We supply central milk-testing laboratories. They want an enclosed workcell that takes capped milk samples from loading through analysis and back, without hand work.

1. Ten cells a year, each at €120,000 or less without the instruments.
2. Two lines, each presenting a sample every 6 s.
3. Vials: 40 ml, 50 g filled, 78 mm high; body 29.5 mm across, lid 32 mm across and 14 mm deep, hinged, with a tab reaching 22 mm from the axis. Racks: ten vials at 37 mm; 44 × 369 × 56 mm, on two 7.4 mm pegs 90 mm apart.
4. Load at least 500 vials from the front. Half can be refilled while the other half is worked; a pause while it is moved is acceptable.
5. Samples arrive at 5 °C and need at least 15 minutes' warming at 40 °C.
6. Each sample is identified, turned over at least twice, opened, checked for level, sampled and closed.
7. At least 25 flagged vials are set aside in racks at the back.
8. Each line feeds an analyser and a cell counter: 600 × 818 × 389 mm and up to 60 kg each, with M8 threads underneath at 400 × 500 mm. The analyser's pipette hangs 265 mm out from its side, tip 145 mm above its base, and strokes 100 mm down. Instruments wheel away for service.
9. The handling carries 7 kg besides its own gripper, for later tools.
10. At most 4.2 m wide, 3.2 m deep when closed, 2.5 m high and 1,300 kg with instruments. Every section passes a doorway 1.2 m wide and 2.5 m high.
11. Supply: 230 V, 20 A, at most 4.3 kW; air at 6 bar; cold water; a drain.
12. Nobody can reach moving parts. There is a stop on every side, and nothing falls when power fails.
13. The room is wet and wiped down daily.
14. We cut, fold, weld, mill, turn and rout in house, and buy in castings, mouldings, extrusions, forgings, gears, printed parts, rubber, coating and circuit boards.

## Design

**What six seconds asks for**

Two lines at 6 s make 1,200 vials an hour. Each vial is moved three times: store to warming, warming to line, line to rack. One at a time, that leaves 1 s a transfer. Five at a time leaves 5 s, so the gripper takes five.

Warming one line's vials from 5 to 40 °C takes (0.04 kg × 3,900 J/kg K of milk + 0.01 × 1,900 of plastic) × 35 K × 600/h = 1,020 W.

**Choosing the layout**

| Task | Chosen | Alternative | Why it loses |
|---|---|---|---|
| Moving vials | one six-axis arm in the middle | gantry, about 2.0 × 2.1 m | its rails cross both seams between sections and need aligning again after the doorway |
| Serving two lines | one arm, five vials a trip | an arm for each line | six more joints, against the price aim |
| Warming | water baths | dry heated blocks | 0.5 mm of air round a vial passes about 0.28 W/K, so 15 minutes reach only some 32 °C |
| Processing | rectangular belt loop | round dial | 32 places at 45 mm need a 458 mm pitch circle; about 358 mm is free between bath and guard |

The cell divides into a main module 2,300 × 1,000 mm, a drawer module in front, a sorting table behind, and two wheeled instrument stands. Each stand docks on two 25 mm pins. A strap on the stand then holds a coded actuator 6 mm from a safety switch in the main module's end panel; while the stand is away, the cell stands still.

**One pitch from drawer to pipette**

Racks stand side by side at 45 mm. The gripper columns, bath columns and line carriers share that pitch, so the gripper needs no spreading mechanism. Each column has its own 100 mm lift, so a single vial can go into a sorting rack at 37 mm pitch.

In a rack, 5 mm is free between lids. A finger is 3 mm thick and has 1 mm on each side when open. Its window centres the lid and reaches under the rim.

Each drawer holds thirty racks. The outer half of its front row stays empty because the arm can't reach it. At the farthest racks, with the comb square to them, the links must span 1,168 mm of their 1,185 mm. Without the 30 mm gripper adapter they would need 1,196 mm.

**Keeping vials warm and seated**

Each bath has 200 places in ten columns, two gripper widths. Two more columns would fit, but they aren't a whole five: trips of five would leave them empty. Water stands 6 mm below the lids. A vial displaces about 40 g and weighs 50 g, so it stays down. The acetal grids also sink. Each bath has a 1.5 kW heater, which leaves 480 W for losses. A cold start is slow: up to 63 l × 4.2 kJ × 25 K / 1.5 kW = 73 minutes.

**Mixing and opening on the belt**

A T5 belt 1,440 mm long pushes 32 carriers. A cradle forms part of the track, clamps three vials and swings them over. A vial stops there three times, so it is turned three times. Clamping, swinging out and back, releasing and indexing take 3 to 4 s of the six.

A friction wheel then turns the lid's hinge to a sensor. One cylinder pops the lid, bent rails raise and lower it, and another cylinder presses it shut.

**Torque and force**

| Axis | Needed | Available |
|---|---|---|
| Shoulder, arm level | 132 at the elbow + 22 kg × 9.81 × 0.613 m + about 25 = 289 N m, estimate | 3.8 × 101 × 0.75 = 288, rated 280 |
| Elbow | 132 N m, estimate | 1.9 × 101 × 0.75 = 144, rated 140 |
| Wrist 1, fingers down | 12 kg × 9.81 × 0.174 m + about 5 = 26 N m | 50 N m; tilted, 12 kg at most 0.38 m out |
| Belt | 2.6 kg × 9.81 × 0.3 × 0.024 m = 0.2 N m | 3 N m |
| Inverter | at most 1.3 kg × 9.81 × 0.09 m = 1.1 N m | 3 N m |
| Lift | 0.5 kg × 9.81 = 5 N | 50 N |

The 12 kg is the 7 kg load plus a gripper of about 5 kg. The load alone takes 7 × 9.81 × 1.36 = 93 N m at the shoulder. Without it the shoulder still needs about 196 N m, more than the middle joint size gives. Base and shoulder therefore use strain wave size 32, the elbow size 25 and the wrists size 17. Each reducer's crossed-roller bearing carries the output; its moment load needs the supplier's confirmation.

The upper arm tube, 110 × 3 mm, sees 330 N m at the joint's peak. Its six countersinks remove at most 17 % of the bending section, giving at most about 15 MPa, or 45 at a hole's edge, under half of 6061-T6's fatigue strength. The shoulder's 4 N m brake holds 4 × 101 = 404 N m.

With the arm over a diagonal of the four M8 foot screws, one of them takes about 330 / 0.17 = 1.9 kN. The 20 mm arm plate is bolted through two frame beams, with sleeves that keep the hollow sections from crushing.

**Materials and processes at ten cells a year**

| Pieces | Material | Process and what it asks |
|---|---|---|
| Main frame, deck | 304 | sawn tube, laser-cut sheet, welded; left bare for the wet room |
| Drawer module, guards, table, stands | S235 | sawn or bent tube and sheet, welded, powder coated |
| Tanks | 316 | laser cut, folded, ends welded on |
| Door frames | 6063 | sawn and mitred; the rear frame weighs about 10 kg, against 30 in steel |
| Panes | polycarbonate, 5 mm | routed; 10 mm holes let them grow |
| Drawer trays | 5052 | laser cut and folded |
| Arm housings | A356 | sand cast with 4.5 mm walls, milled at the mouths; seventy a year repay patterns, not dies |
| Flanges, motor cases, shields | 6061 | turned; each bearing seat in one chucking with the diameter that centres its piece |
| Rotor shafts | C45 | turned, seats ground |
| Joint caps | PA12 | powder printed, without a mould |
| Grids, lane guides, carriers | acetal | routed or turned |
| Fingers, brackets, cradles | 304 | laser cut, folded where needed |

Bought parts include reducers, frameless motors, brakes, encoders, cylinders, slides, pumps, heaters, locks, light curtains and cabinet gear.

**Leads through the joints**

One 5.5 mm power and data bundle and a 4 mm air tube run inside the arm. Together they measure 9.5 mm; the smallest grommet opens to 9.8 mm. That keeps the outside easy to wipe, but threading is tight and twisting life must be tested.

The arm has at most 20 A at 48 V, from a supply that it shares with the lines' drives. One large joint at rated torque and full speed takes at least 280 × 2.09 / 0.75 / 48 = 16 A, so the controller must plan moves within the supply.

**Building and servicing**

1. Weld the frames and coat the S235 ones; level the main one.
2. Fit cabinet, baths and arm plate.
3. Build the circuits on the bench, then install them.
4. Build the joints and stack the arm aside, thread its leads, plug in the boards and close the caps; then bolt the arm down.
5. Add side guards, drawer module and table, each with its panes, doors and drawers.
6. Dock the stands and teach the arm its places.

A joint's board is reached by three cap screws. Grids lift out of the baths, and a stand leaves after two screws and its leads.

**Check against the brief**

| Target | Verdict |
|---|---|
| Ten a year, €120,000 | not costed, which must be done before release; one shared arm, sand castings and printed caps serve it |
| 6 s a line | to be tested; 5 s a transfer within 20 A is the tightest point |
| Vials and racks | sizes met; fingers turning tabs aside to be tested |
| 500 vials, half refillable | 600 in two drawers, met; refilling during work missed: a fully open drawer's racks stand within a few millimetres of the light curtain's beams, so a hand behind them stops the cell. Slides that run farther must gain a hand's thickness there, but they pull the tray out from under the beams, and it can't be made longer, as the main frame begins 6 mm behind it. How far they run, and what then closes the opening under the beams, has to be worked out |
| 15 minutes' warming | met in both baths: 195 / 600 h = 19.5 minutes with five places open; milk temperature to be tested |
| Sample steps | two turns met with three; a code reader and a level sensor are fitted; their readings, lid opening, sampling and closing to be tested |
| 25 flagged vials | met: three racks, 30 vials |
| Instruments | met: bolted to wheeled, docked stands, whose tubes see 112 N m / 1.93 cm³ = 58 MPa against 235 |
| 7 kg besides gripper | missed at full level stretch: the shoulder needs an estimated 289 N m against 280 rated; nearer in, to be tested; with 7 kg on, the controller keeps the load within 1.36 × 280 / 289 = 1.3 m of the shoulder, a limit that is set before the first heavy tool is fitted; the farthest racks need 1.29 m, and the elbow 132 of its 140 N m, so close that both are worked out again once arm and gripper are weighed |
| Size | met: about 3.75 m wide, 2.87 m deep, 2.2 m high |
| 1,300 kg | met on an estimate of 1,080 kg; to be weighed |
| Doorway | met with the screen's mast unbolted: the deepest section is then 1.0 m |
| 4.3 kW, 20 A | missed at peaks: heaters and supply outputs total 4.2 kW, leaving 100 W for losses, which the supplies take at 92 %, and the 48 V supply's 30 A peak adds 480 W; the controller must hold a heater off meanwhile; the rest to be tested; the instruments have mains leads of their own |
| Air, water, drain | met with bulkhead fittings: a bath fills at 3 l/min and overflows at up to 5; the tee that feeds both fill valves isn't drawn yet |
| No reach to moving parts | missed with a drawer open: the 70 mm between its tray and the bay's floor lead in below the light curtain's beams, and have to be closed along with the opening that farther-running slides leave; elsewhere to be tested; a hand at 2 m/s covers the 0.2 m from the rear light curtain to the flagged racks in 0.1 s, so the arm's speed there and at the drawers has to follow from its stopping time; with a stand undocked, the pipette's 12 mm slot and 34 mm window are left open, and the carriers run about 125 mm behind the pane, so a coded switch at each dock stops the cell while its stand is away, which halts the other line too |
| Stops | one on every side, met with five buttons: on the front panel beside the right drawer, on the drawer module's two side panels for the ends, where no docked stand hides them, on the sorting table and under the screen; their action to be tested |
| Nothing falls | to be tested; brakes, check valves and spring-closed grippers hold |
| Wet room | missed at the control cabinet, which has open slots and a brush strip: it needs a closed lid and sealed glands, and its cooling worked out; otherwise to be tested; stainless frame and tanks, coated steel, aluminium and plastics elsewhere |
| Own and bought processes | open: grinding shafts and bending tube and rod are on neither list; the buyer has to say who does them |

The model that follows doesn't have the farther-running slides yet, nor anything that closes the way in under the beams, nor a sealed control cabinet. I hold back its release until it has all three and is costed.

design.py (build123d, millimetres) builds the pieces and their assembly, and ends with product, the parts list, where each made piece names the folder of its shop programs. Its other words: bodies: what moves as one, the first standing still; joins: how the copies of a body hold; joints: a tree, each at 0 in the pose drawn; stops: copies that meet at the end of a range; loops: pins that close a linkage; couples: gears, screws, belts and cables; cables: drawn only; order: each copy with the way it comes from, and how far; show: about six seconds of the product at work; carries: the load of its use; yearly: how many are made in a year; spec: the ratings, loads, sizes and flows of such a product; drives: what moves each axis; tools: tool points with their payload. Part 1 of 6:

FILE: design.py
"""Milk sample handling workcell: dual module with drawer module, sorting table and two docked analysers."""
import math
from types import SimpleNamespace as Sizes

from build123d import *


UP, DOWN, LEFT, RIGHT, FRONT, BACK = (0, 0, 1), (0, 0, -1), (-1, 0, 0), (1, 0, 0), (0, -1, 0), (0, 1, 0)
PITCH = {3: 0.5, 4: 0.7, 5: 0.8, 6: 1, 8: 1.25, 10: 1.5, 16: 2, 18: 1, 22: 1.5, 25: 1.5}
CLEAR = {3: 3.4, 4: 4.5, 5: 5.5, 6: 6.6, 8: 9, 10: 11, 18: 18.5, 25: 25.5}
ACCESS = {6: 12, 8: 15, 10: 18}  # holes that pass a cap screw's head
RIVET_NUTS = {5: (7, 4, 11), 6: (9, 6, 14), 10: (13, 9, 21)}  # hole, depth at which the thread starts, length
EDGE_BREAK, OPENING = 0.3, 40  # on the cut edges of sheet that a hand meets, and on holes from this size
FIT, BOND, GRIP, SEAT, LEAD_IN = 0.05, 0.06, 0.03, 0.01, 0.5  # off a spigot, off a bonded seat, on a press fit, on a bearing seat (k5); chamfers

# ---- Modules and guards
HALF, TOP, MAIN_Y, FRONT_Y, REAR_Y, REAR_X = 1150, 2200, 500, -1360, 1050, -700
GUARD, GUARD_WALL = 40, 2.5
POST_X, POST_Y, EAVES, TIE_Z = HALF - GUARD / 2, MAIN_Y - GUARD / 2, TOP - GUARD, 2080
PANE, PANE_HOLE, PANE_LAP = 5, 10, 32  # the wide holes let polycarbonate grow
PANE_WASHER = (20, 1.5, 8)  # flange, its thickness, and a sleeve as long as the pane is thick
TIE_HOLE, TIE_ACCESS = 8, 14  # the upper screws between the modules have 1 of play all round
GLIDE_Z, SOLE = 12, 10  # drawer module and sorting table are levelled on glides, from 4 lower to 15 higher
LEG_FOOT = GLIDE_Z + SOLE
CURTAIN, CURTAIN_SCREW, CABLE_HOLE = (24, 120), 45, 10  # light curtains across the drawers' openings and under the rear door

# ---- Drawer module
BAY_DEPTH, BAY_MID = -MAIN_Y - FRONT_Y, (FRONT_Y - MAIN_Y) / 2
LEG_W, LEG_D, BEAM_H, WALL = 100, 60, 120, 3
APRON_Z, BAY_Z, LEDGE_Z, SILL_Z, BAY_X, SHEET = 525, 645, 730, 865, 950, 2
DIVIDER_W, DIVIDER_H = 30, 60
FRONT_PANE_X, FRONT_PANE_Z, SIDE_PANE_Z = (-1020, -510, 0, 510, 1020), (1200, 1530, 1860), (800, 1445, 2090)
LEG_TOP = LEDGE_Z - SHEET
MODULE_BOLT_X, MODULE_BOLT_Z = 1120, (LEG_TOP + LEG_FOOT) / 2
DRAWER_X, DRAWER_W, DRAWER_TRAVEL, DRAWER_FACE, DRAWER_Z = 475, 940, 830, 5, (650, 862)
TRAY_W, TRAY_Z, TRAY_T, TRAY_SKIRT, TRAY_LIP = 910, 720, 3, 60, 22
HANDLE_Z, HANDLE_HOLES = 697, 150
RUNNER_X, RUNNER_L, RUNNER_EAR, RUNNER_SCREW_Y = 360, 846, 30, 350
BEAM_Y = BAY_DEPTH / 2 - LEG_D / 2
LOCK_X = 18  # the drawer lock's screws on the rear beam, either side of the drawer's middle
BOLT_D, BOLT_STROKE, BOLT_FOOT = 8, 8, 30
SIDE_STOP, FRONT_STOP, FRONT_CURTAIN_Z, LEDGE_HOLE_X = (-1250, 688), (1000, 688), 802, 1098  # a stop button on either side, and one in front, below the light curtain's beams

# ---- Vials and racks
VIAL_D, LID_D, VIAL_H, LID_H, POCKET_D = 29.5, 32, 78, 14, 30.5
COLUMN, ROW, RACK_ROWS, RACK_FLOOR, RACK_H = 45, 37, 10, 2, 56
RACK_L, RACK_REAR_Y = RACK_ROWS * ROW, -516
POCKET_LEAD = 2  # chamfer on the baths' pockets
TAB_REACH, TAB_Z, LUG_REACH, LUG_Z = 22, (74, 76), 21.5, (62, 66)  # the lid's tab, and its hinge opposite
PEG_D, PEG_H, PEG_HOLE, PEG_Y = 7.4, 2.5, 8, 45  # two pegs locate each rack

# ---- Main module
FRAME, DECK_Z, DECK_T, FRAME_FOOT, FOOT_PLATE, LOW_RAIL_Z, SKIRT = 60, 780, 3, 60, 12, 150, 1.5
BEAM_Z, FRAME_X, FRAME_Y = DECK_Z - DECK_T - FRAME / 2, HALF - FRAME / 2, MAIN_Y - FRAME / 2
UNDER_BEAM = BEAM_Z - FRAME / 2
ARM_BEAM_X, CABINET_RAIL_X, SILL_BOLT_Y = 120, (230, 870), 300
ARM_PLATE, ARM_PLATE_BOLT_Y, CABLE_WAY = (290, 400, 20), 160, 80
SLEEVE_D, SLEEVE_WALL = {5: 8, 8: 18, 10: 16}, {5: 1, 8: 2, 10: 2.5}  # they carry a bolt's pull across a hollow section
END_SKIRT_SCREWS = [(y, z) for y in (-FRAME_Y, FRAME_Y) for z in (220, 660)]
SKIRT_HOLE_Z = 680
CABINET, CABINET_Y, CABINET_BOLT, DUCT_Z, EARTH_STUD = (600, 220, 360), 310, 80, 366, (-275, 186)
DOCK_SWITCH_AT, ISOLATOR_AT, INLET_AT, PANEL_HOLE = (-280, 690), (-390, 650), (-360, 240), 22.5
SKIRT_EARTH, TANK_EARTH, FRAME_EARTH_Y = (-280, 440), (0, 200), 120
AIR_UNIT_AT, VALVE_BANK_AT, SERVICE_SCREW = (250, 420), (0, 480), 30
BULKHEAD_Y, AIR_Z, WATER_Z, DRAIN_Z = 392, 420, 360, {"left": 300, "right": 240}
BULKHEADS = [("Service bulkhead", AIR_Z), ("Water bulkhead", WATER_Z), *(("Drain bulkhead", z) for z in DRAIN_Z.values())]

# ---- Baths
BATH_X, TANK, TANK_T, TANK_RIM = 450, (560, 850, 140), 1.5, 20
TANK_FLOOR = DECK_Z - TANK[2]
TANK_PORTS = {"heater": (0, 300), "pump": (-150, 392), "probe": (-60, 392), "overflow": (60, 392), "fill": (150, 392), "suction": (-150, -380)}
WATER_DEPTH, BARB, BARB_BORE, BARB_Z, BARB_REACH, HOSE_D = 132, 19, 15, 21, 55, 24
GRID_W, GRID_T, GRID_POCKET, GRID_DRAIN, GRID_MARGIN, GRID_LEG_D = 548, 25, 20, 12, 26, 20
VIAL_TOP = 792  # in both baths; the water stands 6 under the vials' lids
GRID_Z = VIAL_TOP - VIAL_H + GRID_POCKET - GRID_T
LOCATOR_D, LOCATOR_T = 34, 4
# Two blocks of five columns, as the gripper takes five
BATH_GRID = Sizes(y=20, xs=[s * (47.5 + COLUMN * k) for s in (-1, 1) for k in range(5)], ys=[s * (28 + ROW * k) for s in (-1, 1) for k in range(10)], legs=(257, 330))

# ---- Side guards, doors and sorting table
DOOR_W, DOOR_D, DOOR_GAP, DOOR_SWING = 50, 40, 3, 110
SIDE_DOOR = Sizes(width=2 * (MAIN_Y - GUARD - DOOR_GAP), z=(1340, EAVES - DOOR_GAP), hinges=(1480, 2000), lock=1365, handle=1560, screws=3)
REAR_DOOR = Sizes(width=HALF - REAR_X - 2 * (GUARD + DOOR_GAP), z=(985, EAVES - DOOR_GAP), hinges=(1080, 1555, 2030), lock=2030, handle=1300, screws=4)
HINGE_OUT, HINGE_LEAF, HINGE_HOLE_X, HINGE_HOLE_Z, SWITCH_HOLE_Z = 8, 5, 21.5, 18, 28
ARMATURE, ARMATURE_Z, ARMATURE_SCREW_Z, HANDLE_IN = (40, 10), (-25, 65), (25, 50), 19  # on each lock stile
STAY_X, STAY_Y, STAY_L, STAY_W, STAY_T, STAY_PIN, STAY_LUG_T, STAY_PLAY = 200, -63, 400, 30, 6, 8, 10, 0.25  # a stay ends each door's swing
STAY_Z = EAVES - DOOR_GAP - STAY_PLAY - STAY_T
LOW_PANE_Z, CORNER_SILL_Z, CORNER_PANE_X = (830, 1290), 870, 150
TABLE_Z, TABLE_T, TABLE_PANE_Z = 860, 3, (900, 1500, 2100)
TABLE_W, TABLE_D, TABLE_MID = HALF - REAR_X, REAR_Y - MAIN_Y, ((HALF + REAR_X) / 2, (REAR_Y + MAIN_Y) / 2)
NEST_HOLES, NEST_PITCH, NEST_Y = 13, 2 * PEG_Y, 805
SHELF_X, SHELF_Z, SHELF_W, SHELF_L = 700, 730, 260, 400
REAR_STOP, STOP_PLATE, REAR_CURTAIN_Z, TABLE_HOLE_Y = (500, 780), (80, 105), 922, 990
TAG_READER_AT, TAG_READER = (-525, 935), (200, 115, 185)
MAST, MAST_X, MAST_TOP, MAST_CAP_T, MAST_PAD, MAST_BOLT = 80, -985, 1812, 5, (150, 60, 8), 58
LAMP_X, SCREEN_Z, SCREEN_OUT, VESA = 70, 1450, 150, 75

# ---- Analysers and their stands
STAND_X, STAND_Y, STAND_GAUGE, STAND_BASE, STAND_TOP = 1570, (225, 105), 550, 1594, 757
STAND_D, STAND_WALL, STAND_BEND, CASTOR_H, BRACE_D, BRACE_Z = 38, 2, 110, 130, 32, 280
DOCK_Y, DOCK_D, DOCK_WASHER, RUNG_D = (-220, 340), 25, (8.4, 23, 4), (20, 16)
SWITCH_HEAD, SWITCH_GAP, STRAP = 6, 6, (36, 4)  # a coded switch in each end skirt, and its actuator on a strap of the stand
STRAP_OUT = SKIRT + 2 * SWITCH_HEAD + SWITCH_GAP
HOOP_D, HOOP_X, HOOP_Z, HOOP_W, HOOP_OUT = 16, -80, 652, 330, 260
ANALYSER, ANALYSER_GAP, ANALYSER_SKID = (600, 818, 380), 14, 9
BEARER, SKID_Y, SKID_SCREW_X = (584, 40, 5), 250, 200  # each skid is screwed to a flat bar across the stand
ANALYSER_Z = STAND_TOP + STAND_D / 2 + BEARER[2]
PIPETTE_D, PIPETTE_TIP, PIPETTE_ARM_Z, PIPETTE_STROKE, PIPETTE_SLOT, PIPETTE_WINDOW = 6, 926, (1086, 1108), 100, 12, 34

# ---- Processing circuit; the left one, and the right one is the same turned half round
BED_X, BED_Y, BED_T, BED_Z = (-1095, -752), (-420, 400), 10, 800
INNER_LANE, OUTER_LANE, FRONT_LANE, CARRIERS = -785, -1005, -345, 32
CARRIER_D, CARRIER_H, CARRIER_FLOOR, LANE_OFFSET, LANE_HALF = 40, 40, 4, 46, 21
CARRIER_NECK, CARRIER_STEP = 35, 34.5  # the cradle's ledges reach over this step
BELT_PITCH, PULLEY_TEETH, BELT_W, BELT_Z, FLIGHT = 5, 30, 16, 812, (3, 20)  # T5
PULLEY_R, BELT_BACK = PULLEY_TEETH * BELT_PITCH / math.tau, 25
PULLEY_TIP = PULLEY_R - 0.42
LOOP_A = INNER_LANE - OUTER_LANE - 2 * LANE_OFFSET
LOOP_B = (CARRIERS * COLUMN - PULLEY_TEETH * BELT_PITCH) / 2 - LOOP_A
LOOP_X, LOOP_Y = (INNER_LANE + OUTER_LANE) / 2, FRONT_LANE + LANE_OFFSET + LOOP_B / 2
PULLEYS = [(sx * LOOP_A / 2, sy * LOOP_B / 2) for sx, sy in ((1, 1), (-1, 1), (-1, -1), (1, -1))]
BED_SCREWS = [(x - LOOP_X, y - LOOP_Y) for x in (-1075, -775) for y in (-402, 382)]
GUIDE_T, GUIDE_SCREWS = 20, [(x - LOOP_X, y - LOOP_Y) for x, y in ((-1060, -380), (-790, -392), (-1060, -90), (-1060, 200), (-1060, 340), (-790, 362))]
BACKER, BACKER_X, BACKER_SCREW_Y, COVER_T = (20, 440, 35), LOOP_A / 2 + 12, 208, 6
COVER_Z, SERVO_PCD, SERVO_PILOT = BED_Z + BACKER[2] + COVER_T, 42, 26
INVERTER_Y, INVERTER_Z, CRADLE_L, CRADLE_T, CRADLE_ROOF = 90, 925, 3 * COLUMN - 3, 3, 918
CRADLE_STRIP, CLAMP_BAR_X, CLAMP_PAD = (6, 1.5), (-23, 12), (24, 6)
CRADLE_HALF, CRADLE_LEDGE_Z = LANE_HALF + 3, BED_Z + CARRIER_STEP + 1.5
NECK_Y, NECK_T, NECK_R, NECK_FOOT, NECK_SCREWS, GEARMOTOR_HOLES = 180, 30, 58, (-950, -860), (-930, -880), 32
SHAFT_D, SHAFT_HEAD, SHAFT_SCREW_Y = 12, 22, (128, 146)
STROKE, CYLINDER, CYLINDER_L, CYLINDER_HOLES = 25, 29, 55, 20
STATION_W, STATION_T, STATION_Z, STATION_REACH, STATION_FOOT = 40, 4, 920, 68, 42
OPENER_Y, PIPETTE_Y, OPENER_OUT, LIFTER_L, PRESS_L = INVERTER_Y - 2 * COLUMN, INVERTER_Y - 5 * COLUMN, 32, 20, 16
STATIONS = {"opener": (OUTER_LANE - OPENER_OUT, OPENER_Y), "level": (OUTER_LANE - 4, PIPETTE_Y + COLUMN), "closer": (OUTER_LANE, PIPETTE_Y - 3 * COLUMN)}
HOLD_DOWN, HOLD_DOWN_Z, HOLD_DOWN_SCREW, LUG_SENSOR_Z, LID_SENSOR_Z = (17.5, 20, 6), 874, 6, 867.5, 886  # over the hinge of the vial at the opener
SPINNER_D, SPINNER_WHEEL, SPINNER_SQUEEZE, SPINNER_SCREWS, CARRIER_SHIFT = 22, 40, 0.8, [(-26, -10), (-26, 10)], 0.5
LID_RAIL_D, LID_RAIL_BEND = 5, 7.5  # the rails' corners: x from the middle of the outer lane, y, z
OPENING_RAIL = [(-62, -24, 791), (-62, -24, 874), (-19.5, -24, 874), (-18, -44, 884.5), (-9, -62, 897), (6, -82, 905.5), (26.5, -104, 906.5), (26.5, -157.5, 906.5),
                (-62, -157.5, 906.5), (-62, -157.5, 805)]
CLOSING_RAIL = [(50, -36, 835.5), (50, -36, 890), (36, -58, 890), (36, -170, 890), (-2, -248, 892), (-62, -248, 892), (-62, -248, 805)]
TAB_GATE_Y, TAB_GATE = -276, [(-30, 835.5), (-30, 850), (-18.5, 892), (18.5, 892), (27, 862)]  # across the start of the inner lane
READER, READER_Z, READER_TURN, READER_POST = (160, 90, 115), 1000, 25, 16
READ_PLACE, READER_WINDOW, READER_CLAMP = -6, -35, (55, 22)  # the carrier under the window, counted from the inverter; window and post on the reader

# ---- Arm: 1300 reach, offset wrist
ARM_Z, FOOT_H, FOOT_D, FOOT_T, FOOT_PCD = DECK_Z + ARM_PLATE[2], 99, 190, 14, 170
UPPER_ARM, FOREARM, TOOL_L = 613, 572, 53
SWIVEL, RAISE, BEND = -54, 26, 24
MOUTH, COLLAR, CAST_WALL, BULGE, CAP_WALL = 4, 3, 4.5, 2.5, 2.5
CAP_BOSS, CAP_BOSS_H = 8.5, 10  # three bosses inside each housing take the cap's screws
BEARING_W, BOARD_D, BOARD_T, BOARD_PCD, BOARD_FLAT, BOARD_BORE = 7, 70, 1.6, 60, 26, 13
PLUGS = {"tube": (-16.5, 15.5), "port": (1.5, 26), "motor": (0, -27), "brake": (19.5, 16), "encoder": (-17, 6)}  # on the driver board
RADIALS, TRIPOD, BRAKE_TRIPOD = range(30, 360, 60), (60, 180, 300), (90, 210, 330)
TUBE_WALL, TUBE_SPIGOT, TUBE_SCREW, SUNK = 3, 25, 4, 0.3
TOOL_PCD, TOOL_PILOT, TOOL_PIN = 50, 31.5, 6  # ISO 9409-1-50-4-M6
SOCKET_PLATE, SOCKET_RECESS, SOCKET_PCD, SOCKET_X = (155, 3), 3.5, 144, 19  # in the foot, for the arm's plug and air coupling
BUS_D, MOTOR_LEAD_D, MOTOR_LEAD_HOLE, END_TURNS, TUBE_LIP = 5.5, 3.3, 6, 4, 1.5


def joint_size(**sizes):
    """One size of joint. Heights count from the seam with the next link, and are negative inside the housing"""
    j = Sizes(**sizes)
    j.seal_top = -MOUTH - 0.5
    j.gear_top = j.seal_top - j.seal - j.gear_screw - 0.5
    j.output = -MOUTH
    j.gear_end = j.output - j.gear_l
    j.wave_top = j.output - 5
    j.front = j.gear_end - j.flange
    j.shoulder = j.front - j.flange
    j.ledge_end = j.shoulder - 2 * j.gear_screw - 2
    j.stator_top = j.front - END_TURNS
    j.stator_end = j.stator_top - j.stator_l
    j.rear = j.stator_end - MOTOR_LEAD_HOLE - 2
    j.case_end = j.rear - 10
    j.brake_end = j.case_end - j.brake_l
    j.head_end = j.brake_end - 11
    j.board = j.head_end - 5
    j.case_r, j.stub = j.stator_d / 2 + 3, j.shaft - 2
    return j


# The reducers are hat-type units of full length; a rating at the joint is the motor's torque through 101:1 at 75 %
LARGE = joint_size(size=32, r=75, socket=136, spigot=16, radial=(6, 16), neck=118, seal=6, cap=17, gear_d=142, gear_l=44, gear_pcd=132, gear_screw=5, gear_bolt=50, gear_n=12,
                   out_d=110, out_pcd=100, out_bolt=16, out_n=12, web=8, wave_d=81, flange=4, stator_d=104, stator_l=40, rotor_d=66, shaft=25, bearing="6805", tube=18,
                   brake_d=96, brake_l=16, brake_bolt=25, rated=280, peak=330, speed=120, watts=800, torque=3.8, leads=(15, 30), brake=4, grams=(1600, 1000, 340, 1250, 420, 560))
MEDIUM = joint_size(size=25, r=60, socket=108, spigot=14, radial=(5, 16), neck=92, seal=5, cap=31, gear_d=110, gear_l=37, gear_pcd=102, gear_screw=4, gear_bolt=45, gear_n=12,
                    out_d=85, out_pcd=77, out_bolt=16, out_n=12, web=7, wave_d=61, flange=4, stator_d=80, stator_l=32, rotor_d=50, shaft=25, bearing="6805", tube=18,
                    brake_d=76, brake_l=16, brake_bolt=25, rated=140, peak=150, speed=180, watts=600, torque=1.9, leads=(15, 30), brake=2, grams=(720, 440, 150, 620, 200, 340))
SMALL = joint_size(size=17, r=45, socket=79, spigot=12, radial=(4, 12), neck=66, seal=4, cap=27, gear_d=80, gear_l=32, gear_pcd=74, gear_screw=3, gear_bolt=35, gear_n=8,
                   out_d=60, out_pcd=54, out_bolt=12, out_n=8, web=6, wave_d=42, flange=3, stator_d=58, stator_l=24, rotor_d=36, shaft=20, bearing="6804", tube=14,
                   brake_d=60, brake_l=12, brake_bolt=20, rated=50, peak=56, speed=180, watts=220, torque=0.7, leads=(15,), brake=0.8, grams=(320, 190, 60, 230, 70, 150))
BEARINGS = {"6805": (25, 28.8, 29.3, 37, 7), "6804": (20, 23.8, 24.3, 32, 7), "6001": (12, 17.1, 17.7, 28, 8)}

# Castings: seam to port axis, port axis to cap, barrel axis to port face, and the tube that the port carries
UPPER_TUBE, FORE_TUBE = 110, 80
SHOULDER = Sizes(j=LARGE, face=82, tail=78, port=94, tube=0, motor=True)
ARM_ROOT = Sizes(j=LARGE, face=82, tail=78, port=125, tube=UPPER_TUBE, motor=True)
ELBOW = Sizes(j=MEDIUM, face=68, tail=62, port=95, tube=UPPER_TUBE, motor=True)
FORE_ROOT = Sizes(j=MEDIUM, face=69, tail=52, port=105, tube=FORE_TUBE, motor=False)
FORE_END = Sizes(j=SMALL, face=79, tail=52, port=72, tube=FORE_TUBE, motor=True)
WRIST = Sizes(j=SMALL, face=64, tail=52, port=56, tube=0, motor=True)

# ---- Gripper, about the middle of the tool flange
COMB_X, COMB_PLATE, COMB_T = [-30 + COLUMN * k for k in range(-2, 3)], (-186, 84, -117, 34), 10
LIFT, LIFT_TOP, LIFT_END, LIFT_STROKE, LIFT_AXIS, LIFT_SCREW_Z, LIFT_PLATE_Z = (40, 30), 28, -117, 100, 17, (-60, -105), -250
HANGER_T, HANGER_SCREW_X, HANGER_L, GRIPPER, GRIPPER_DROP, GRIPPER_SCREW_Z = 2, 12, 52, (30, 32, 55), 9, (12, 34)
JAW_OPEN, JAW_STROKE, JAW_SCREW_X, JAW_SCREW_Z = 17, 4, 5, 12
JAW_SLIDE_X, JAW_SLIDE_Y = 7, (-11, 14)  # the jaws' guides lie side by side
FINGER, FINGER_T, FINGER_WAIST, FINGER_POINT, FINGER_WINDOW = (28, 106), 3, 18, 16, (11, 19)
ADAPTER_L = 30  # brings the drawers' farthest racks within reach
TERMINAL_X, TERMINAL_Z = -164, (-25, -70)


# ======== Features ========
FEATURES = []  # stock, turned outlines and holes of the piece in hand, for its programs and threads
BASE = (Align.CENTER, Align.CENTER, Align.MIN)
CUT = Mode.SUBTRACT


def at(origin=(0, 0, 0), z=UP, x=None):
    """The place at origin whose z and x axes point as given."""
    return Location(Plane(origin, x_dir=x, z_dir=z))


def polar(r, angle, z=0):
    return (r * math.cos(math.radians(angle)), r * math.sin(math.radians(angle)), z)


def circle_of(pcd, count, z=0, start=0):
    return [polar(pcd / 2, start + 360 * k / count, z) for k in range(count)]


def square_of(a, b, z=0):
    return [(x, y, z) for x in (-a, a) for y in (-b, b)]


def block(xs, ys, zs, mode=Mode.ADD):
    with Locations((min(xs), min(ys), min(zs))):
        Box(*(abs(b - a) for a, b in (xs, ys, zs)), align=Align.MIN, mode=mode)


def rod(d, length, points=((0, 0, 0),), way=UP, mode=Mode.ADD):
    with Locations(*(at(p, way) for p in points)):
        Cylinder(d / 2, length, align=BASE, mode=mode)


def lathe(*outline, mode=Mode.ADD):
    """Revolves an outline of (radius, z) about z; a third number chamfers that corner."""
    points = []
    for k, (r, z, *edge) in enumerate(outline):
        sides = [(Vector(q[0], q[1]) - Vector(r, z)).normalized() * edge[0] for q in (outline[k - 1], outline[(k + 1) % len(outline)])] if edge else [Vector()]
        points += [(r + s.X, z + s.Y) for s in sides]
    with BuildSketch(Plane.XZ) as section:
        with BuildLine():
            Polyline(*points, close=True)
        make_face()
    revolve(section.sketch, Axis.Z, mode=mode)
    FEATURES.append(Sizes(kind="turned", outline=points))


def ring(bore, d, z0, z1, edge=0.3):
    lathe((bore / 2, z0, edge), (d / 2, z0, edge), (d / 2, z1, edge), (bore / 2, z1, edge))


def slab(xs, ys, thickness, corner=0, z=0, mode=Mode.ADD):
    with BuildSketch(Plane.XY.offset(z)) as outline:
        with Locations(((xs[0] + xs[1]) / 2, (ys[0] + ys[1]) / 2)):
            RectangleRounded(xs[1] - xs[0], ys[1] - ys[0], corner) if corner else Rectangle(xs[1] - xs[0], ys[1] - ys[0])
    extrude(outline.sketch, thickness, mode=mode)


def about(size):
    return (-size / 2, size / 2)


def note(kind, d, depth, points, way, **more):
    FEATURES.extend(Sizes(kind=kind, d=d, depth=depth, at=tuple(Vector(p)), way=tuple(Vector(way)), **more) for p in points)


def drill(d, depth, points, way=DOWN, kind="drill", blind=False):
    rod(d, depth, points, way, CUT)
    note(kind, d, depth, points, way, blind=blind)


def tap(m, depth, points, way=DOWN, blind=False):
    """Metric threads; a blind one is drilled two pitches deeper."""
    rod(m, depth, points, way, CUT)
    if blind:
        rod(round(m - PITCH[m], 1), depth + 2 * PITCH[m], points, way, CUT)
    note("tap", m, depth, points, way, blind=blind)


def countersink(m, depth, points, way=DOWN, sunk=0):
    """For ISO 10642 heads; on a round face they lie deeper by sunk."""
    rim, over = 1.12 * m + sunk, 4 * sunk
    rod(CLEAR[m], depth, points, way, CUT)
    with Locations(*(at(p, way) * Pos(0, 0, -over) for p in points)):
        Cone(rim + over, CLEAR[m] / 2, rim + over - CLEAR[m] / 2, align=BASE, mode=CUT)
    note("countersink", CLEAR[m], depth, points, way, blind=False, head=2 * rim)


def nut_holes(m, wall, points, way=DOWN):
    """For rivet nuts: the wall is too thin to tap."""
    drill(RIVET_NUTS[m][0], wall, points, way)


def bolt_holes(m, size, wall, points, way=DOWN):
    """Across a hollow section: the head passes the first wall and bears on the second."""
    drill(CLEAR[m], size, points, way)
    drill(ACCESS[m], wall, points, way)


def tie_hole(point, way):
    """Across a guard post, for a screw with a washer."""
    drill(TIE_HOLE, GUARD, [point], way)
    drill(TIE_ACCESS, GUARD_WALL, [point], way)


def stud(m, length, point, way):
    rod(m, length, [point], way)
    note("stud", m, length, [point], way)


def radials(r, place=Location()):
    """Six points round the z axis of place, each with the way inward."""
    return [((place * Pos(polar(r, a))).position, place.position - (place * Pos(polar(1, a))).position) for a in RADIALS]


def box_tube(w, h, wall, length, plane=Plane.YZ, mitred=(False, False)):
    """Hollow section about the plane's normal; length is over the points, and a mitre leaves the side at -w the longer."""
    with BuildSketch(plane) as section:
        RectangleRounded(w, h, wall + 1)
        RectangleRounded(w - 2 * wall, h - 2 * wall, 1, mode=CUT)
    extrude(section.sketch, length / 2, both=True)
    for end, cut in zip((-1, 1), mitred):
        if cut:
            split(bisect_by=Plane(plane.z_dir * end * (length - w) / 2, z_dir=plane.z_dir * end + plane.x_dir), keep=Keep.BOTTOM)
    FEATURES.append(Sizes(kind="box", w=w, h=h, wall=wall, length=length, axis="X" if plane.z_dir.X else "Z", mitred=mitred))


def round_tube(d, wall, z0, z1):
    rod(d, z1 - z0, [(0, 0, z0)])
    rod(d - 2 * wall, z1 - z0, [(0, 0, z0)], mode=CUT)
    FEATURES.append(Sizes(kind="tube", d=d, wall=wall, ends=(z0, z1)))


def guard_post(z0, z1):
    """Stands with its middle at the origin; gives the level of a height above the floor."""
    box_tube(GUARD, GUARD, GUARD_WALL, z1 - z0, Plane.XY)
    return lambda z: z - (z0 + z1) / 2


def folded(plane, t, width, *path):
    """Sheet of thickness t to the left of a path with square bends, inner radius t."""
    path = [Vector(p) for p in path]
    left = [(b - a).normalized().rotate(Axis.Z, 90) * t for a, b in zip(path, path[1:])]
    other = [p + s for p, s in zip(path, [left[0], *(a + b for a, b in zip(left, left[1:])), left[-1]])]
    with BuildSketch(plane) as section:
        with BuildLine():
            Polyline(*path, *other[::-1], close=True)
        make_face()
        for k in range(1, len(path) - 1):
            inner, outer = (other[k], path[k]) if left[k - 1].cross(left[k]).Z > 0 else (path[k], other[k])
            for corner, radius in ((inner, t), (outer, 2 * t)):
                fillet(section.vertices().sort_by_distance(corner)[0], radius)
    extrude(section.sketch, width / 2, dir=plane.z_dir, both=True)


def break_edges(blank, t, smallest=OPENING):
    """Chamfers a sheet's outline and its holes from the smallest size, on both faces. Its programs start from the square-edged blank."""
    cut_faces = blank.faces().filter_by(lambda face: 2 * face.area / face.outer_wire().length < t)
    edges = set(cut_faces.edges()) & set((blank.faces() - cut_faces).edges())
    chamfer([e for e in blank.edges() if e in edges and not (e.is_closed and 2 * e.radius < smallest - 0.1)], EDGE_BREAK)
    FEATURES.append(Sizes(kind="blank", solid=blank))


def bent(d, wall, radius, *path):
    """Rod (wall 0) or tube along a path with rounded corners."""
    with BuildLine(mode=Mode.PRIVATE) as line:
        FilletPolyline(*path, radius=radius)
    with BuildSketch(Plane(path[0], z_dir=Vector(path[1]) - Vector(path[0]))) as section:
        Circle(d / 2)
        if wall:
            Circle(d / 2 - wall, mode=CUT)
    sweep(section.sketch, line.wire())
    FEATURES.append(Sizes(kind="bent", d=d, wall=wall, radius=radius, path=path))


# ======== Drawer module ========
RUNNER_SCREWS = [s * DRAWER_X + t * (RUNNER_X - RUNNER_EAR) for s in (-1, 1) for t in (-1, 1)]
LOCK_SCREWS = [s * DRAWER_X + t * LOCK_X for s in (-1, 1) for t in (-1, 1)]
FLOOR_SCREWS = [(x, y) for x in RUNNER_SCREWS for y in (-BEAM_Y, BEAM_Y)] + [(x, BEAM_Y) for x in LOCK_SCREWS]


def make_drawer_leg():
    with BuildPart() as leg:
        box_tube(LEG_W, LEG_D, WALL, LEG_TOP - LEG_FOOT, Plane.XY)
        bolt_holes(10, LEG_D, WALL, [(MODULE_BOLT_X - HALF + LEG_W / 2, -LEG_D / 2, 0)], BACK)
    return leg.part


def make_drawer_sole():
    with BuildPart() as sole:
        slab(about(LEG_W), about(LEG_D), SOLE, 4)
        tap(10, SOLE, [(0, 0, SOLE)])
    return sole.part


def make_levelling_glide():
    with BuildPart() as glide:
        with BuildSketch():
            RegularPolygon(15, 6, major_radius=False)
        extrude(amount=GLIDE_Z - 4)
        rod(38, 3)
        stud(10, 32, (0, 0, GLIDE_Z - 4), UP)
    return glide.part


def make_drawer_beam():
    with BuildPart() as beam:
        box_tube(LEG_D, BEAM_H, WALL, 2 * (HALF - LEG_W))
        nut_holes(6, WALL, [(x, 0, BEAM_H / 2) for x in RUNNER_SCREWS + LOCK_SCREWS])
    return beam.part


def make_drawer_bearer():
    with BuildPart() as bearer:
        box_tube(LEG_D, BEAM_H, WALL, BAY_DEPTH - 2 * LEG_D)
    return bearer.part


def make_bay_floor():
    with BuildPart() as floor:
        slab(about(2 * BAY_X + 20), about(BAY_DEPTH), SHEET)
        drill(ACCESS[6], SHEET, [(x, y, SHEET) for x, y in FLOOR_SCREWS])
    return floor.part


def make_bay_divider():
    with BuildPart() as divider:
        box_tube(DIVIDER_W, DIVIDER_H, SHEET, BAY_DEPTH)
    return divider.part


def make_ledge():
    with BuildPart() as ledge:
        folded(Plane.XZ, SHEET, BAY_DEPTH, (HALF - BAY_X, 0), (0, 0), (0, BAY_Z + SHEET - LEDGE_Z))
        drill(CABLE_HOLE, SHEET, [(LEDGE_HOLE_X - BAY_X, 0, 0)])  # the light curtain's cable
    return ledge.part


def make_front_fascia():
    with BuildPart() as fascia:
        slab((-HALF, HALF), (0, SILL_Z), SHEET)
        block((LEG_W - HALF, HALF - LEG_W), (0, APRON_Z), (0, SHEET), CUT)
        block((-BAY_X, BAY_X), (BAY_Z + SHEET, SILL_Z), (0, SHEET), CUT)
        drill(PANEL_HOLE, SHEET, [(*FRONT_STOP, SHEET)])
        break_edges(fascia.part, SHEET)
    return fascia.part


def make_side_fascia():
    with BuildPart() as fascia:
        slab(about(BAY_DEPTH), (APRON_Z, LEDGE_Z), SHEET)
        drill(PANEL_HOLE, SHEET, [(SIDE_STOP[0] - BAY_MID, SIDE_STOP[1], SHEET)])
        break_edges(fascia.part, SHEET)
    return fascia.part


def drawer_post(side, tied):
    with BuildPart() as post:
        level = guard_post(LEDGE_Z, EAVES)
        nut_holes(5, GUARD_WALL, [(side * GUARD / 2, 0, level(z)) for z in SIDE_PANE_Z], (-side, 0, 0))
        if tied:
            tie_hole((0, -GUARD / 2, level(TIE_Z)), BACK)
        else:
            nut_holes(5, GUARD_WALL, [(0, GUARD / 2, level(z)) for z in FRONT_PANE_Z], FRONT)
            nut_holes(5, GUARD_WALL, [(-side * GUARD / 2, 0, level(FRONT_CURTAIN_Z + z)) for z in about(2 * CURTAIN_SCREW)], (side, 0, 0))
    return post.part


def make_front_post():
    return drawer_post(1, False)


def make_left_front_post():
    return drawer_post(-1, False)


def make_left_middle_post():
    return drawer_post(-1, True)


def make_right_middle_post():
    return drawer_post(1, True)


def guard_rail(length, mitred=(False, False), pane_screws=()):
    with BuildPart() as rail:
        box_tube(GUARD, GUARD, GUARD_WALL, length, mitred=mitred)
        if pane_screws:
            nut_holes(5, GUARD_WALL, [(x, GUARD / 2, 0) for x in pane_screws], FRONT)
    return rail.part


def make_front_top_rail():
    return guard_rail(2 * HALF, (True, True), FRONT_PANE_X)


def make_middle_top_rail():
    return guard_rail(2 * HALF, (True, True))


def make_drawer_top_rail():
    return guard_rail(BAY_DEPTH, (True, True))


def make_front_sill():
    return guard_rail(2 * (HALF - GUARD), pane_screws=FRONT_PANE_X)


TRAY_Y = (FRONT_Y - 1 - BAY_MID, RACK_REAR_Y + 10 - BAY_MID)
TRAY_SCREWS = square_of(RUNNER_X, RUNNER_SCREW_Y)


def rack_places(side):
    """Twenty racks in the rear row, and ten in the inner half of the front row: the outer half lies beyond the arm's reach."""
    rear = [(COLUMN * (k - 9.5), RACK_REAR_Y - BAY_MID - RACK_L / 2) for k in range(20)]
    return rear + [(x, y - RACK_L) for x, y in rear if x * side < 0]


def drawer_tray(side):
    """Its top is z = 0; skirts at the sides and the front, and a lip behind the racks."""
    t, (front, rear) = TRAY_T, TRAY_Y
    with BuildPart() as tray:
        folded(Plane.XZ.offset(-(front + rear) / 2), t, rear - front - 6 * t, (TRAY_W / 2, -TRAY_SKIRT), (TRAY_W / 2, 0), (-TRAY_W / 2, 0), (-TRAY_W / 2, -TRAY_SKIRT))
        folded(Plane.YZ, t, TRAY_W - 6 * t, (rear - t, TRAY_LIP), (rear - t, 0), (front, 0), (front, -TRAY_SKIRT))
        drill(CLEAR[6], t, TRAY_SCREWS)
        drill(PEG_HOLE, t, [(x, y + v, 0) for x, y in rack_places(side) for v in (-PEG_Y, PEG_Y)])
        drill(BOLT_D + 2, t, [(0, BEAM_Y, 0)])  # for the lock's bolt
        drill(CLEAR[6], t, [(x, front, HANDLE_Z - TRAY_Z) for x in about(HANDLE_HOLES)], BACK)
        break_edges(tray.part, t, PEG_HOLE)
    return tray.part


def make_left_drawer_tray():
    return drawer_tray(-1)


def make_right_drawer_tray():
    return drawer_tray(1)


def make_drawer_front():
    with BuildPart() as front:
        slab(about(DRAWER_W), DRAWER_Z, DRAWER_FACE, 2)
        drill(CLEAR[6], DRAWER_FACE, [(x, HANDLE_Z, DRAWER_FACE) for x in about(HANDLE_HOLES)])
        break_edges(front.part, DRAWER_FACE)
    return front.part


def make_handle():
    with BuildPart() as handle:
        with BuildSketch(Plane.XZ) as bow:
            with BuildLine():
                Polyline((-90, 0), (-78, 46), (78, 46), (90, 0), (62, 0), (57, 30), (-57, 30), (-62, 0), close=True)
            make_face()
            fillet(bow.vertices().group_by(Axis.Y)[2], 28)
            fillet([v for v in bow.vertices() if abs(abs(v.X) - 57) + abs(v.Y - 30) < 0.1], 14)
        extrude(amount=12, both=True)
        fillet([e for e in handle.edges() if abs(e.center().Y) > 11 and e.center().Z > 1], 4)
        tap(6, 14, [(x, 0, 0) for x in about(HANDLE_HOLES)], UP)
    return handle.part


RUNNER_H = TRAY_Z - TRAY_T - BAY_Z - SHEET
CARRIAGE_L = RUNNER_L - 8 - DRAWER_TRAVEL / 2


def runner_rail(side):
    """A strip whose ball carriage, on the front (-1) or rear (1) half, runs in the middle member"""
    ys = (side * (RUNNER_L / 2 - 4), side * (RUNNER_L / 2 - 4 - CARRIAGE_L))
    block(about(36), about(RUNNER_L), (0, 8))
    block(about(10), ys, (8, 16))
    block(about(24), ys, (16, 24))


def make_runner_base():
    with BuildPart() as base:
        runner_rail(-1)
        for y in (-BEAM_Y, BEAM_Y):
            block((0, RUNNER_EAR + 10), (y - 15, y + 15), (0, 4))
            block((0, -RUNNER_EAR - 10), (y - 15, y + 15), (0, 4))
        drill(CLEAR[6], 4, square_of(RUNNER_EAR, BEAM_Y, 4))
    return base.part


def make_runner_middle():
    with BuildPart() as middle:
        for x in (-RUNNER_X, RUNNER_X):
            block((x - 17, x + 17), about(RUNNER_L), (10, RUNNER_H - 10))
            for zs, w in (((10, 16), 10.2), ((16, 24.1), 24.2), ((RUNNER_H - 16, RUNNER_H - 10), 10.2), ((RUNNER_H - 24.1, RUNNER_H - 16), 24.2)):
                block((x - w / 2, x + w / 2), about(RUNNER_L - 8), zs, CUT)
        block((-RUNNER_X, RUNNER_X), (RUNNER_L / 2 - 110, RUNNER_L / 2 - 80), (33, 37))
    return middle.part


def make_runner_top():
    with BuildPart() as top:
        runner_rail(1)
        tap(5, 8, [(0, y, 0) for y in (-RUNNER_SCREW_Y, RUNNER_SCREW_Y)], UP)
    return top.part


def make_drawer_lock():
    with BuildPart() as lock:
        block(about(56), about(24), (0, 4))
        block(about(22), about(40), (0, RUNNER_H - 10))
        rod(BOLT_D + 0.1, RUNNER_H, [(0, 0, BOLT_FOOT)], mode=CUT)
        rod(14.1, BOLT_STROKE + 6, [(0, 0, BOLT_FOOT)], mode=CUT)
        drill(CLEAR[6], 4, [(x, 0, 4) for x in (-LOCK_X, LOCK_X)])
    return lock.part


def make_drawer_bolt():
    """Drawn in, in the frame of its lock; it rises through the shut drawer's tray."""
    with BuildPart() as bolt:
        lathe((0, BOLT_FOOT), (7, BOLT_FOOT), (7, BOLT_FOOT + 6), (BOLT_D / 2, BOLT_FOOT + 6), (BOLT_D / 2, RUNNER_H - 2, 1.5), (0, RUNNER_H - 2))
    return bolt.part


# ======== Vials and racks ========
def make_vial():
    with BuildPart() as vial:
        rod(VIAL_D, VIAL_H - LID_H)
        rod(LID_D, LID_H, [(0, 0, VIAL_H - LID_H)])
        block((-TAB_REACH, 0), about(10), TAB_Z)
        block((0, LUG_REACH), about(10), LUG_Z)
    return vial.part


RACK_POCKETS = [ROW * (k - (RACK_ROWS - 1) / 2) for k in range(RACK_ROWS)]


def make_rack():
    with BuildPart() as rack:
        block(about(COLUMN - 1), about(RACK_L - 1), (22, RACK_H))
        rod(35, 22, [(0, y, 0) for y in RACK_POCKETS])
        rod(PEG_D, PEG_H, [(0, y, 0) for y in (-PEG_Y, PEG_Y)], DOWN)
        rod(48, 10, [(0, y, RACK_H) for y in RACK_POCKETS], DOWN, CUT)
        rod(POCKET_D, RACK_H, [(0, y, RACK_FLOOR) for y in RACK_POCKETS], UP, CUT)
    return rack.part


# ======== Main module ========
def frame_leg(corner):
    with BuildPart() as leg:
        z0 = FRAME_FOOT + FOOT_PLATE
        box_tube(FRAME, FRAME, WALL, UNDER_BEAM - z0, Plane.XY)
        mid = (UNDER_BEAM + z0) / 2
        if corner:
            nut_holes(5, WALL, [(FRAME / 2, 0, z - mid) for y, z in END_SKIRT_SCREWS[:2]], LEFT)
            nut_holes(10, FRAME, [(MODULE_BOLT_X - FRAME_X, FRAME / 2, MODULE_BOLT_Z - mid)], FRONT)
            nut_holes(10, WALL, [(POST_X - FRAME_X, FRAME / 2, 2 * LOW_RAIL_Z - mid)], FRONT)
    return leg.part


def make_corner_leg():
    return frame_leg(True)


def make_centre_leg():
    return frame_leg(False)


def make_foot_plate():
    with BuildPart() as plate:
        slab(about(FRAME), about(FRAME), FOOT_PLATE, 4)
        tap(16, FOOT_PLATE, [(0, 0, FOOT_PLATE)])
    return plate.part


def make_levelling_foot():
    with BuildPart() as foot:
        lathe((0, 0), (29, 0), (29, 8), (12, 20), (12, 30), (0, 30))
        stud(16, 70, (0, 0, 30), UP)
    return foot.part


MAST_BOLTS, TABLE_BOLTS = (MAST_X - MAST_BOLT, MAST_X + MAST_BOLT), [(REAR_X + GUARD / 2, LOW_RAIL_Z), (POST_X, 2 * LOW_RAIL_Z)]
LOW_RAIL_L, CROSS_L = HALF - 1.5 * FRAME, 2 * (MAIN_Y - FRAME)
LOW_RAIL_X = (LOW_RAIL_L + FRAME) / 2


def make_long_beam():
    with BuildPart() as beam:
        box_tube(FRAME, FRAME, WALL, 2 * HALF, mitred=(True, True))
        nut_holes(6, WALL, [(-x, -FRAME / 2, 0) for x in MAST_BOLTS], BACK)
    return beam.part


def make_end_beam():
    with BuildPart() as beam:
        box_tube(FRAME, FRAME, WALL, 2 * MAIN_Y, mitred=(True, True))
        nut_holes(6, WALL, [(y, FRAME_X - POST_X, FRAME / 2) for y in (-SILL_BOLT_Y, SILL_BOLT_Y)])
        bolt_holes(8, FRAME, WALL, [(y, FRAME / 2, STAND_TOP - BEAM_Z) for y in DOCK_Y], FRONT)
    return beam.part


def make_arm_beam():
    with BuildPart() as beam:
        box_tube(FRAME, FRAME, WALL, CROSS_L)
        drill(SLEEVE_D[10], FRAME, [(y, 0, FRAME / 2) for y in (-ARM_PLATE_BOLT_Y, ARM_PLATE_BOLT_Y)])
    return beam.part


def sleeve(m, length):
    with BuildPart() as tube:
        round_tube(SLEEVE_D[m], SLEEVE_WALL[m], 0, length)
    return tube.part


def make_beam_sleeve():
    return sleeve(10, FRAME)


def make_cabinet_rail():
    with BuildPart() as rail:
        box_tube(FRAME, FRAME, WALL, CROSS_L)
        nut_holes(6, WALL, [(CABINET_Y + y, 0, FRAME / 2) for y in (-CABINET_BOLT, CABINET_BOLT)])
    return rail.part


def make_end_rail():
    with BuildPart() as rail:
        box_tube(FRAME, FRAME, WALL, CROSS_L)
    return rail.part


def make_low_rail():
    with BuildPart() as rail:
        box_tube(FRAME, FRAME, WALL, LOW_RAIL_L)
    return rail.part


def make_mast_rail():
    with BuildPart() as rail:
        box_tube(FRAME, FRAME, WALL, LOW_RAIL_L)
        nut_holes(6, WALL, [(x + LOW_RAIL_X, FRAME / 2, 0) for x in MAST_BOLTS], FRONT)
        nut_holes(10, WALL, [(REAR_X + GUARD / 2 + LOW_RAIL_X, FRAME / 2, 0)], FRONT)
    return rail.part


def both_circuits(points, z):
    return [(s * (LOOP_X + x), s * (LOOP_Y + y), z) for s in (1, -1) for x, y in points]


SPINNER_AT = (OUTER_LANE + CARRIER_SHIFT - (CARRIER_D + SPINNER_WHEEL) / 2 + SPINNER_SQUEEZE - LOOP_X, OPENER_Y - LOOP_Y)
DUCT = (0, 0)  # cables and air tubes drop through the middle of each circuit


def make_deck():
    with BuildPart() as deck:
        slab((-HALF, HALF), (-MAIN_Y, MAIN_Y), DECK_T)
        for x in (-BATH_X, BATH_X):
            slab((x - TANK[0] / 2 - 5, x + TANK[0] / 2 + 5), about(TANK[1] + 10), DECK_T, 3, mode=CUT)
        drill(CABLE_WAY, DECK_T, [(0, 0, DECK_T)])
        drill(60, DECK_T, both_circuits([PULLEYS[0]], DECK_T))
        drill(30, DECK_T, both_circuits([DUCT], DECK_T))
        drill(SPINNER_D + 2, DECK_T, both_circuits([SPINNER_AT], DECK_T))
        drill(CLEAR[10], DECK_T, square_of(ARM_BEAM_X, ARM_PLATE_BOLT_Y, DECK_T))
        drill(ACCESS[6], DECK_T, square_of(POST_X, SILL_BOLT_Y, DECK_T))
        nut_holes(6, DECK_T, both_circuits(BED_SCREWS, DECK_T))
        break_edges(deck.part, DECK_T)
    return deck.part


def make_skirt():
    with BuildPart() as skirt:
        slab(about(LOW_RAIL_L), (LOW_RAIL_Z + FRAME / 2, UNDER_BEAM), SKIRT)
        drill(10, SKIRT, [(0, SKIRT_HOLE_Z, SKIRT)])  # the drawer lock's cable
    return skirt.part


def end_skirt(holes):
    with BuildPart() as skirt:
        slab(about(2 * MAIN_Y - 10), (LOW_RAIL_Z - FRAME / 2, UNDER_BEAM), SKIRT, 5)
        drill(CLEAR[5], SKIRT, [(y, z, SKIRT) for y, z in END_SKIRT_SCREWS])
        drill(CLEAR[18], SKIRT, [(*DOCK_SWITCH_AT, SKIRT)])
        for d, points in holes:
            drill(d, SKIRT, [(y, z, SKIRT) for y, z in points])
        break_edges(skirt.part, SKIRT)
    return skirt.part


def service_screws(place):
    return [(place[0] + y, place[1]) for y in (-SERVICE_SCREW, SERVICE_SCREW)]


def make_switch_skirt():
    return end_skirt([(PANEL_HOLE, [ISOLATOR_AT, INLET_AT])])


def make_service_skirt():
    return end_skirt([(CLEAR[5], service_screws(AIR_UNIT_AT) + service_screws(VALVE_BANK_AT)), (PANEL_HOLE, [(BULKHEAD_Y, z) for _, z in BULKHEADS])])


def make_arm_plate():
    w, l, t = ARM_PLATE
    with BuildPart() as plate:
        slab(about(w), about(l), t, 10)
        drill(CABLE_WAY, t, [(0, 0, t)], kind="mill")
        countersink(10, t, square_of(ARM_BEAM_X, ARM_PLATE_BOLT_Y, t))
        tap(8, t, circle_of(FOOT_PCD, 4, t, 45))
        drill(6, t, circle_of(FOOT_PCD, 2, t), kind="ream")
    return plate.part


def make_cabinet():
    w, d, h = CABINET
    with BuildPart() as cabinet:
        block(about(w), about(d), (0, h))
        block((CABINET_RAIL_X[0] - sum(CABINET_RAIL_X) / 2 - 15, CABINET_RAIL_X[1] - sum(CABINET_RAIL_X) / 2 + 15), about(d - 20), (0, 3))
        block(about(w - 3), (1.5 - d / 2, d / 2 - 1.5), (3, h - 1.5), CUT)
        block(about(w - 40), (0, d / 2), (20, h - 20), CUT)
        for z in (100, 260):
            block(about(w - 60), (1 - d / 2, 8 - d / 2), (z - 13.5, z + 13.5))
            block(about(w - 60), (8 - d / 2, 9 - d / 2), (z - 17.5, z + 17.5))  # 35 mm DIN rails
        rod(6, 19, [(EARTH_STUD[0], 1 - d / 2, EARTH_STUD[1])], BACK)
        block((-w / 2, -w / 2 + 5), (-70, 85), (140, 220), CUT)  # way out for the cables; its brush strip is left off
        for x in (w / 2 - 10, 10 - w / 2):
            block((x - 8, x + 8), (d / 2 - 8, d / 2), (h / 2 - 10, h / 2 + 10))
        tap(5, 8, [(x, d / 2, h / 2) for x in (w / 2 - 10, 10 - w / 2)], FRONT)
        drill(CLEAR[6], 3, square_of((CABINET_RAIL_X[1] - CABINET_RAIL_X[0]) / 2, CABINET_BOLT, 3))
    return cabinet.part


def make_cabinet_lid():
    w, d, h = CABINET
    with BuildPart() as lid:
        block(about(w), (d / 2, d / 2 + 2), (0, h))
        for z in (50, 70, 290, 310):
            block(about(300), (d / 2, d / 2 + 2), (z - 3, z + 3), CUT)
        drill(CLEAR[5], 2, [(x, d / 2 + 2, h / 2) for x in (w / 2 - 10, 10 - w / 2)], FRONT)
    return lid.part


def make_din_unit(w, d, h):
    """Clips on a 35 mm DIN rail whose face is y = 0"""
    with BuildPart() as unit:
        block(about(w), (-6, d - 20), about(h))
        block(about(w), (d - 20, d), about(h - 30))
        block(about(w), (-1, 0), about(35), CUT)
        block(about(w), (-6, -1), about(34), CUT)
        for side in (-1, 1):  # two sprung catches
            block(about(w), (-6, 22), (side * 18.7, side * 20.5), CUT)
            block(about(w), (0, 22), (side * 16.5, side * 17.5), CUT)
    return unit.part

def make_panel_unit(head_d, head_h, body_l, bore=0):
    """A button, switch, inlet or bulkhead for a 22.5 hole; the panel's face is z = 0."""
    with BuildPart() as unit:
        lathe((0, -body_l), (9.5, -body_l), (9.5, 0), (15, 0), (15, head_h / 2), (head_d / 2, head_h / 2), (head_d / 2, head_h, 3), (0, head_h))
        stud(22, 14, (0, 0, 0), DOWN)
        if bore:
            rod(bore, head_h + body_l, [(0, 0, -body_l)], mode=CUT)
    return unit.part


def make_earth_stud():
    """With its ring lug, toothed washer and nut"""
    with BuildPart() as post:
        lathe((0, 0), (10, 0), (10, 1.5), (6, 1.5), (6, 3.5), (5, 3.5), (5, 8.5), (3, 8.5), (3, 12, LEAD_IN), (0, 12))
    return post.part


def make_air_unit():
    with BuildPart() as unit:
        block(about(90), about(40), (0, 50))
        rod(36, 90, [(-20, -20, 28)], FRONT)
        rod(30, 40, [(-20, 20, 28)], BACK)
        tap(5, 10, [(x, 0, 0) for x in (-SERVICE_SCREW, SERVICE_SCREW)], UP)
    return unit.part


def make_valve_bank():
    with BuildPart() as bank:
        block(about(140), about(70), (0, 22))
        for k in range(6):
            block((20 * k - 59, 20 * k - 41), (-35, 50), (22, 50))
        tap(5, 10, [(x, 0, 0) for x in (-SERVICE_SCREW, SERVICE_SCREW)], UP)
    return bank.part


# ======== Baths ========
def make_tank():
    """Floor and long sides in one trough; the floor is z = 0."""
    (w, l, h), t = TANK, TANK_T
    s = w / 2 + t
    with BuildPart() as tank:
        folded(Plane.XZ, t, l, (-s - TANK_RIM, h), (-s, h), (-s, -t), (s, -t), (s, h), (s + TANK_RIM, h))
        drill(CLEAR[25], t, [(x, y, 0) for x, y in TANK_PORTS.values()])
    return tank.part


def make_tank_end():
    """Covers the trough's end at y = 0, and is welded to it all round."""
    (w, _, h), t = TANK, TANK_T
    with BuildPart() as end:
        folded(Plane.YZ, t, w + 2 * t, (t, -t), (t, h), (t + TANK_RIM, h))
    return end.part


def make_bath_grid():
    """Its underside is z = 0."""
    grid = BATH_GRID
    pockets = [(x, y) for x in grid.xs for y in grid.ys]
    with BuildPart() as plate:
        slab(about(GRID_W), about(2 * (max(grid.ys) + GRID_MARGIN)), GRID_T, 12)
        drill(POCKET_D, GRID_POCKET, [(x, y, GRID_T) for x, y in pockets], kind="mill", blind=True)
        with Locations(*((x, y, GRID_T - POCKET_LEAD) for x, y in pockets)):
            Cone(POCKET_D / 2, POCKET_D / 2 + POCKET_LEAD, POCKET_LEAD, align=BASE, mode=CUT)
        note("lead-in", POCKET_D, POCKET_LEAD, [(x, y, GRID_T) for x, y in pockets], DOWN)
        drill(GRID_DRAIN, GRID_T, [(x, y, GRID_T) for x, y in pockets])
        drill(CLEAR[8], GRID_T, square_of(*grid.legs, GRID_T))
    return plate.part


def make_short_grid_leg():
    with BuildPart() as leg:
        length, r = GRID_Z - TANK_FLOOR, GRID_LEG_D / 2
        lathe((0, -length), (r, -length, 1), (r, 0, LEAD_IN), (0, 0))
        tap(8, 22, [(0, 0, 0)], blind=True)
    return leg.part


def make_grid_locator():
    """Its slot points at the grid's middle"""
    with BuildPart() as locator:
        with BuildSketch():
            Circle(LOCATOR_D / 2)
            SlotOverall(GRID_LEG_D + 3.5, GRID_LEG_D + 0.5, mode=CUT)
        extrude(amount=LOCATOR_T)
    return locator.part


def tank_stem():
    """A gasketed collar on z = 0 and an M25 stem through the tank's floor"""
    rod(38, 6)
    stud(25, 16, (0, 0, 0), DOWN)


def make_heater():
    with BuildPart() as heater:
        tank_stem()
        rod(30, 42)
        bent(8, 0, 40, (8, 0, 30), (140, 0, 30), (140, -560, 30), (-140, -560, 30), (-140, 0, 30), (-8, 0, 30))
    return heater.part


def make_bath_probe():
    with BuildPart() as probe:
        tank_stem()
        rod(8, 125)
        rod(24, 22, [(0, 0, 95)])
    return probe.part


def make_overflow():
    with BuildPart() as pipe:
        tank_stem()
        rod(32, WATER_DEPTH)
        rod(BARB, 45, way=DOWN)
        rod(26, WATER_DEPTH, [(0, 0, 6)], mode=CUT)
        rod(BARB_BORE, 51, [(0, 0, -45)], mode=CUT)
    return pipe.part


def make_pump():
    """Hangs under the tank. It draws through the barb, and its riser jets the water over the grid, between the vials."""
    riser = WATER_DEPTH - 10
    with BuildPart() as pump:
        tank_stem()
        rod(58, 30, [(0, 0, 6)])
        rod(48, 95, [(0, 0, 6)])
        rod(20, riser, way=DOWN)
        rod(BARB, BARB_REACH, [(0, 0, BARB_Z)], BACK)
        rod(16, riser + BARB_Z + 6, [(0, 0, 3 - riser)], mode=CUT)
        rod(BARB_BORE, BARB_REACH, [(0, 0, BARB_Z)], BACK, CUT)
        rod(12, 12, [(0, 0, 12 - riser)], BACK, CUT)
    return pump.part


def make_suction_fitting():
    """Under the far end of the tank; a hose leads from it to the pump."""
    with BuildPart() as elbow:
        tank_stem()
        rod(30, BARB_Z + 13)
        rod(BARB, BARB_REACH, [(0, 0, BARB_Z)], FRONT)
        rod(18, BARB_Z + 25, [(0, 0, -16)], mode=CUT)
        rod(BARB_BORE, BARB_REACH, [(0, 0, BARB_Z)], FRONT, CUT)
    return elbow.part


def make_fill_valve():
    with BuildPart() as valve:
        tank_stem()
        block(about(34), about(34), (6, 40))
        rod(28, 75)
        rod(12, 24, [(0, 0, 8)], DOWN, CUT)
    return valve.part


def make_locknut(m):
    with BuildPart() as nut:
        with BuildSketch():
            RegularPolygon(m / 2 + 3.5, 6, major_radius=False)
        extrude(amount=6)
        tap(m, 6, [(0, 0, 6)])
    return nut.part


# ======== Side guards, doors, sorting table and mast ========
def hinge_levels(door):
    return [z + dz for z in door.hinges for dz in (-HINGE_HOLE_Z, HINGE_HOLE_Z)]


def switch_levels(door):
    return [door.lock - SWITCH_HOLE_Z, door.lock + SWITCH_HOLE_Z]


def make_hinge_post():
    with BuildPart() as post:
        level = guard_post(DECK_Z, EAVES)
        nut_holes(5, GUARD_WALL, [(-GUARD / 2, 0, level(z)) for z in (*LOW_PANE_Z, *hinge_levels(SIDE_DOOR))], RIGHT)
        nut_holes(6, GUARD_WALL, [(0, -GUARD / 2, level(TIE_Z))], BACK)
    return post.part


def make_lock_post():
    with BuildPart() as post:
        level = guard_post(DECK_Z, EAVES)
        nut_holes(5, GUARD_WALL, [(-GUARD / 2, 0, level(z)) for z in LOW_PANE_Z], RIGHT)
        nut_holes(5, GUARD_WALL, [(GUARD / 2, 0, level(z)) for z in switch_levels(SIDE_DOOR)], LEFT)
        nut_holes(6, GUARD_WALL, [(0, GUARD / 2, level(TIE_Z))], FRONT)
    return post.part


def make_corner_post():
    with BuildPart() as post:
        level = guard_post(DECK_Z, EAVES)
        nut_holes(6, GUARD_WALL, [(0, GUARD / 2, level(TIE_Z))], FRONT)
    return post.part


def make_side_top_rail():
    return guard_rail(2 * MAIN_Y)
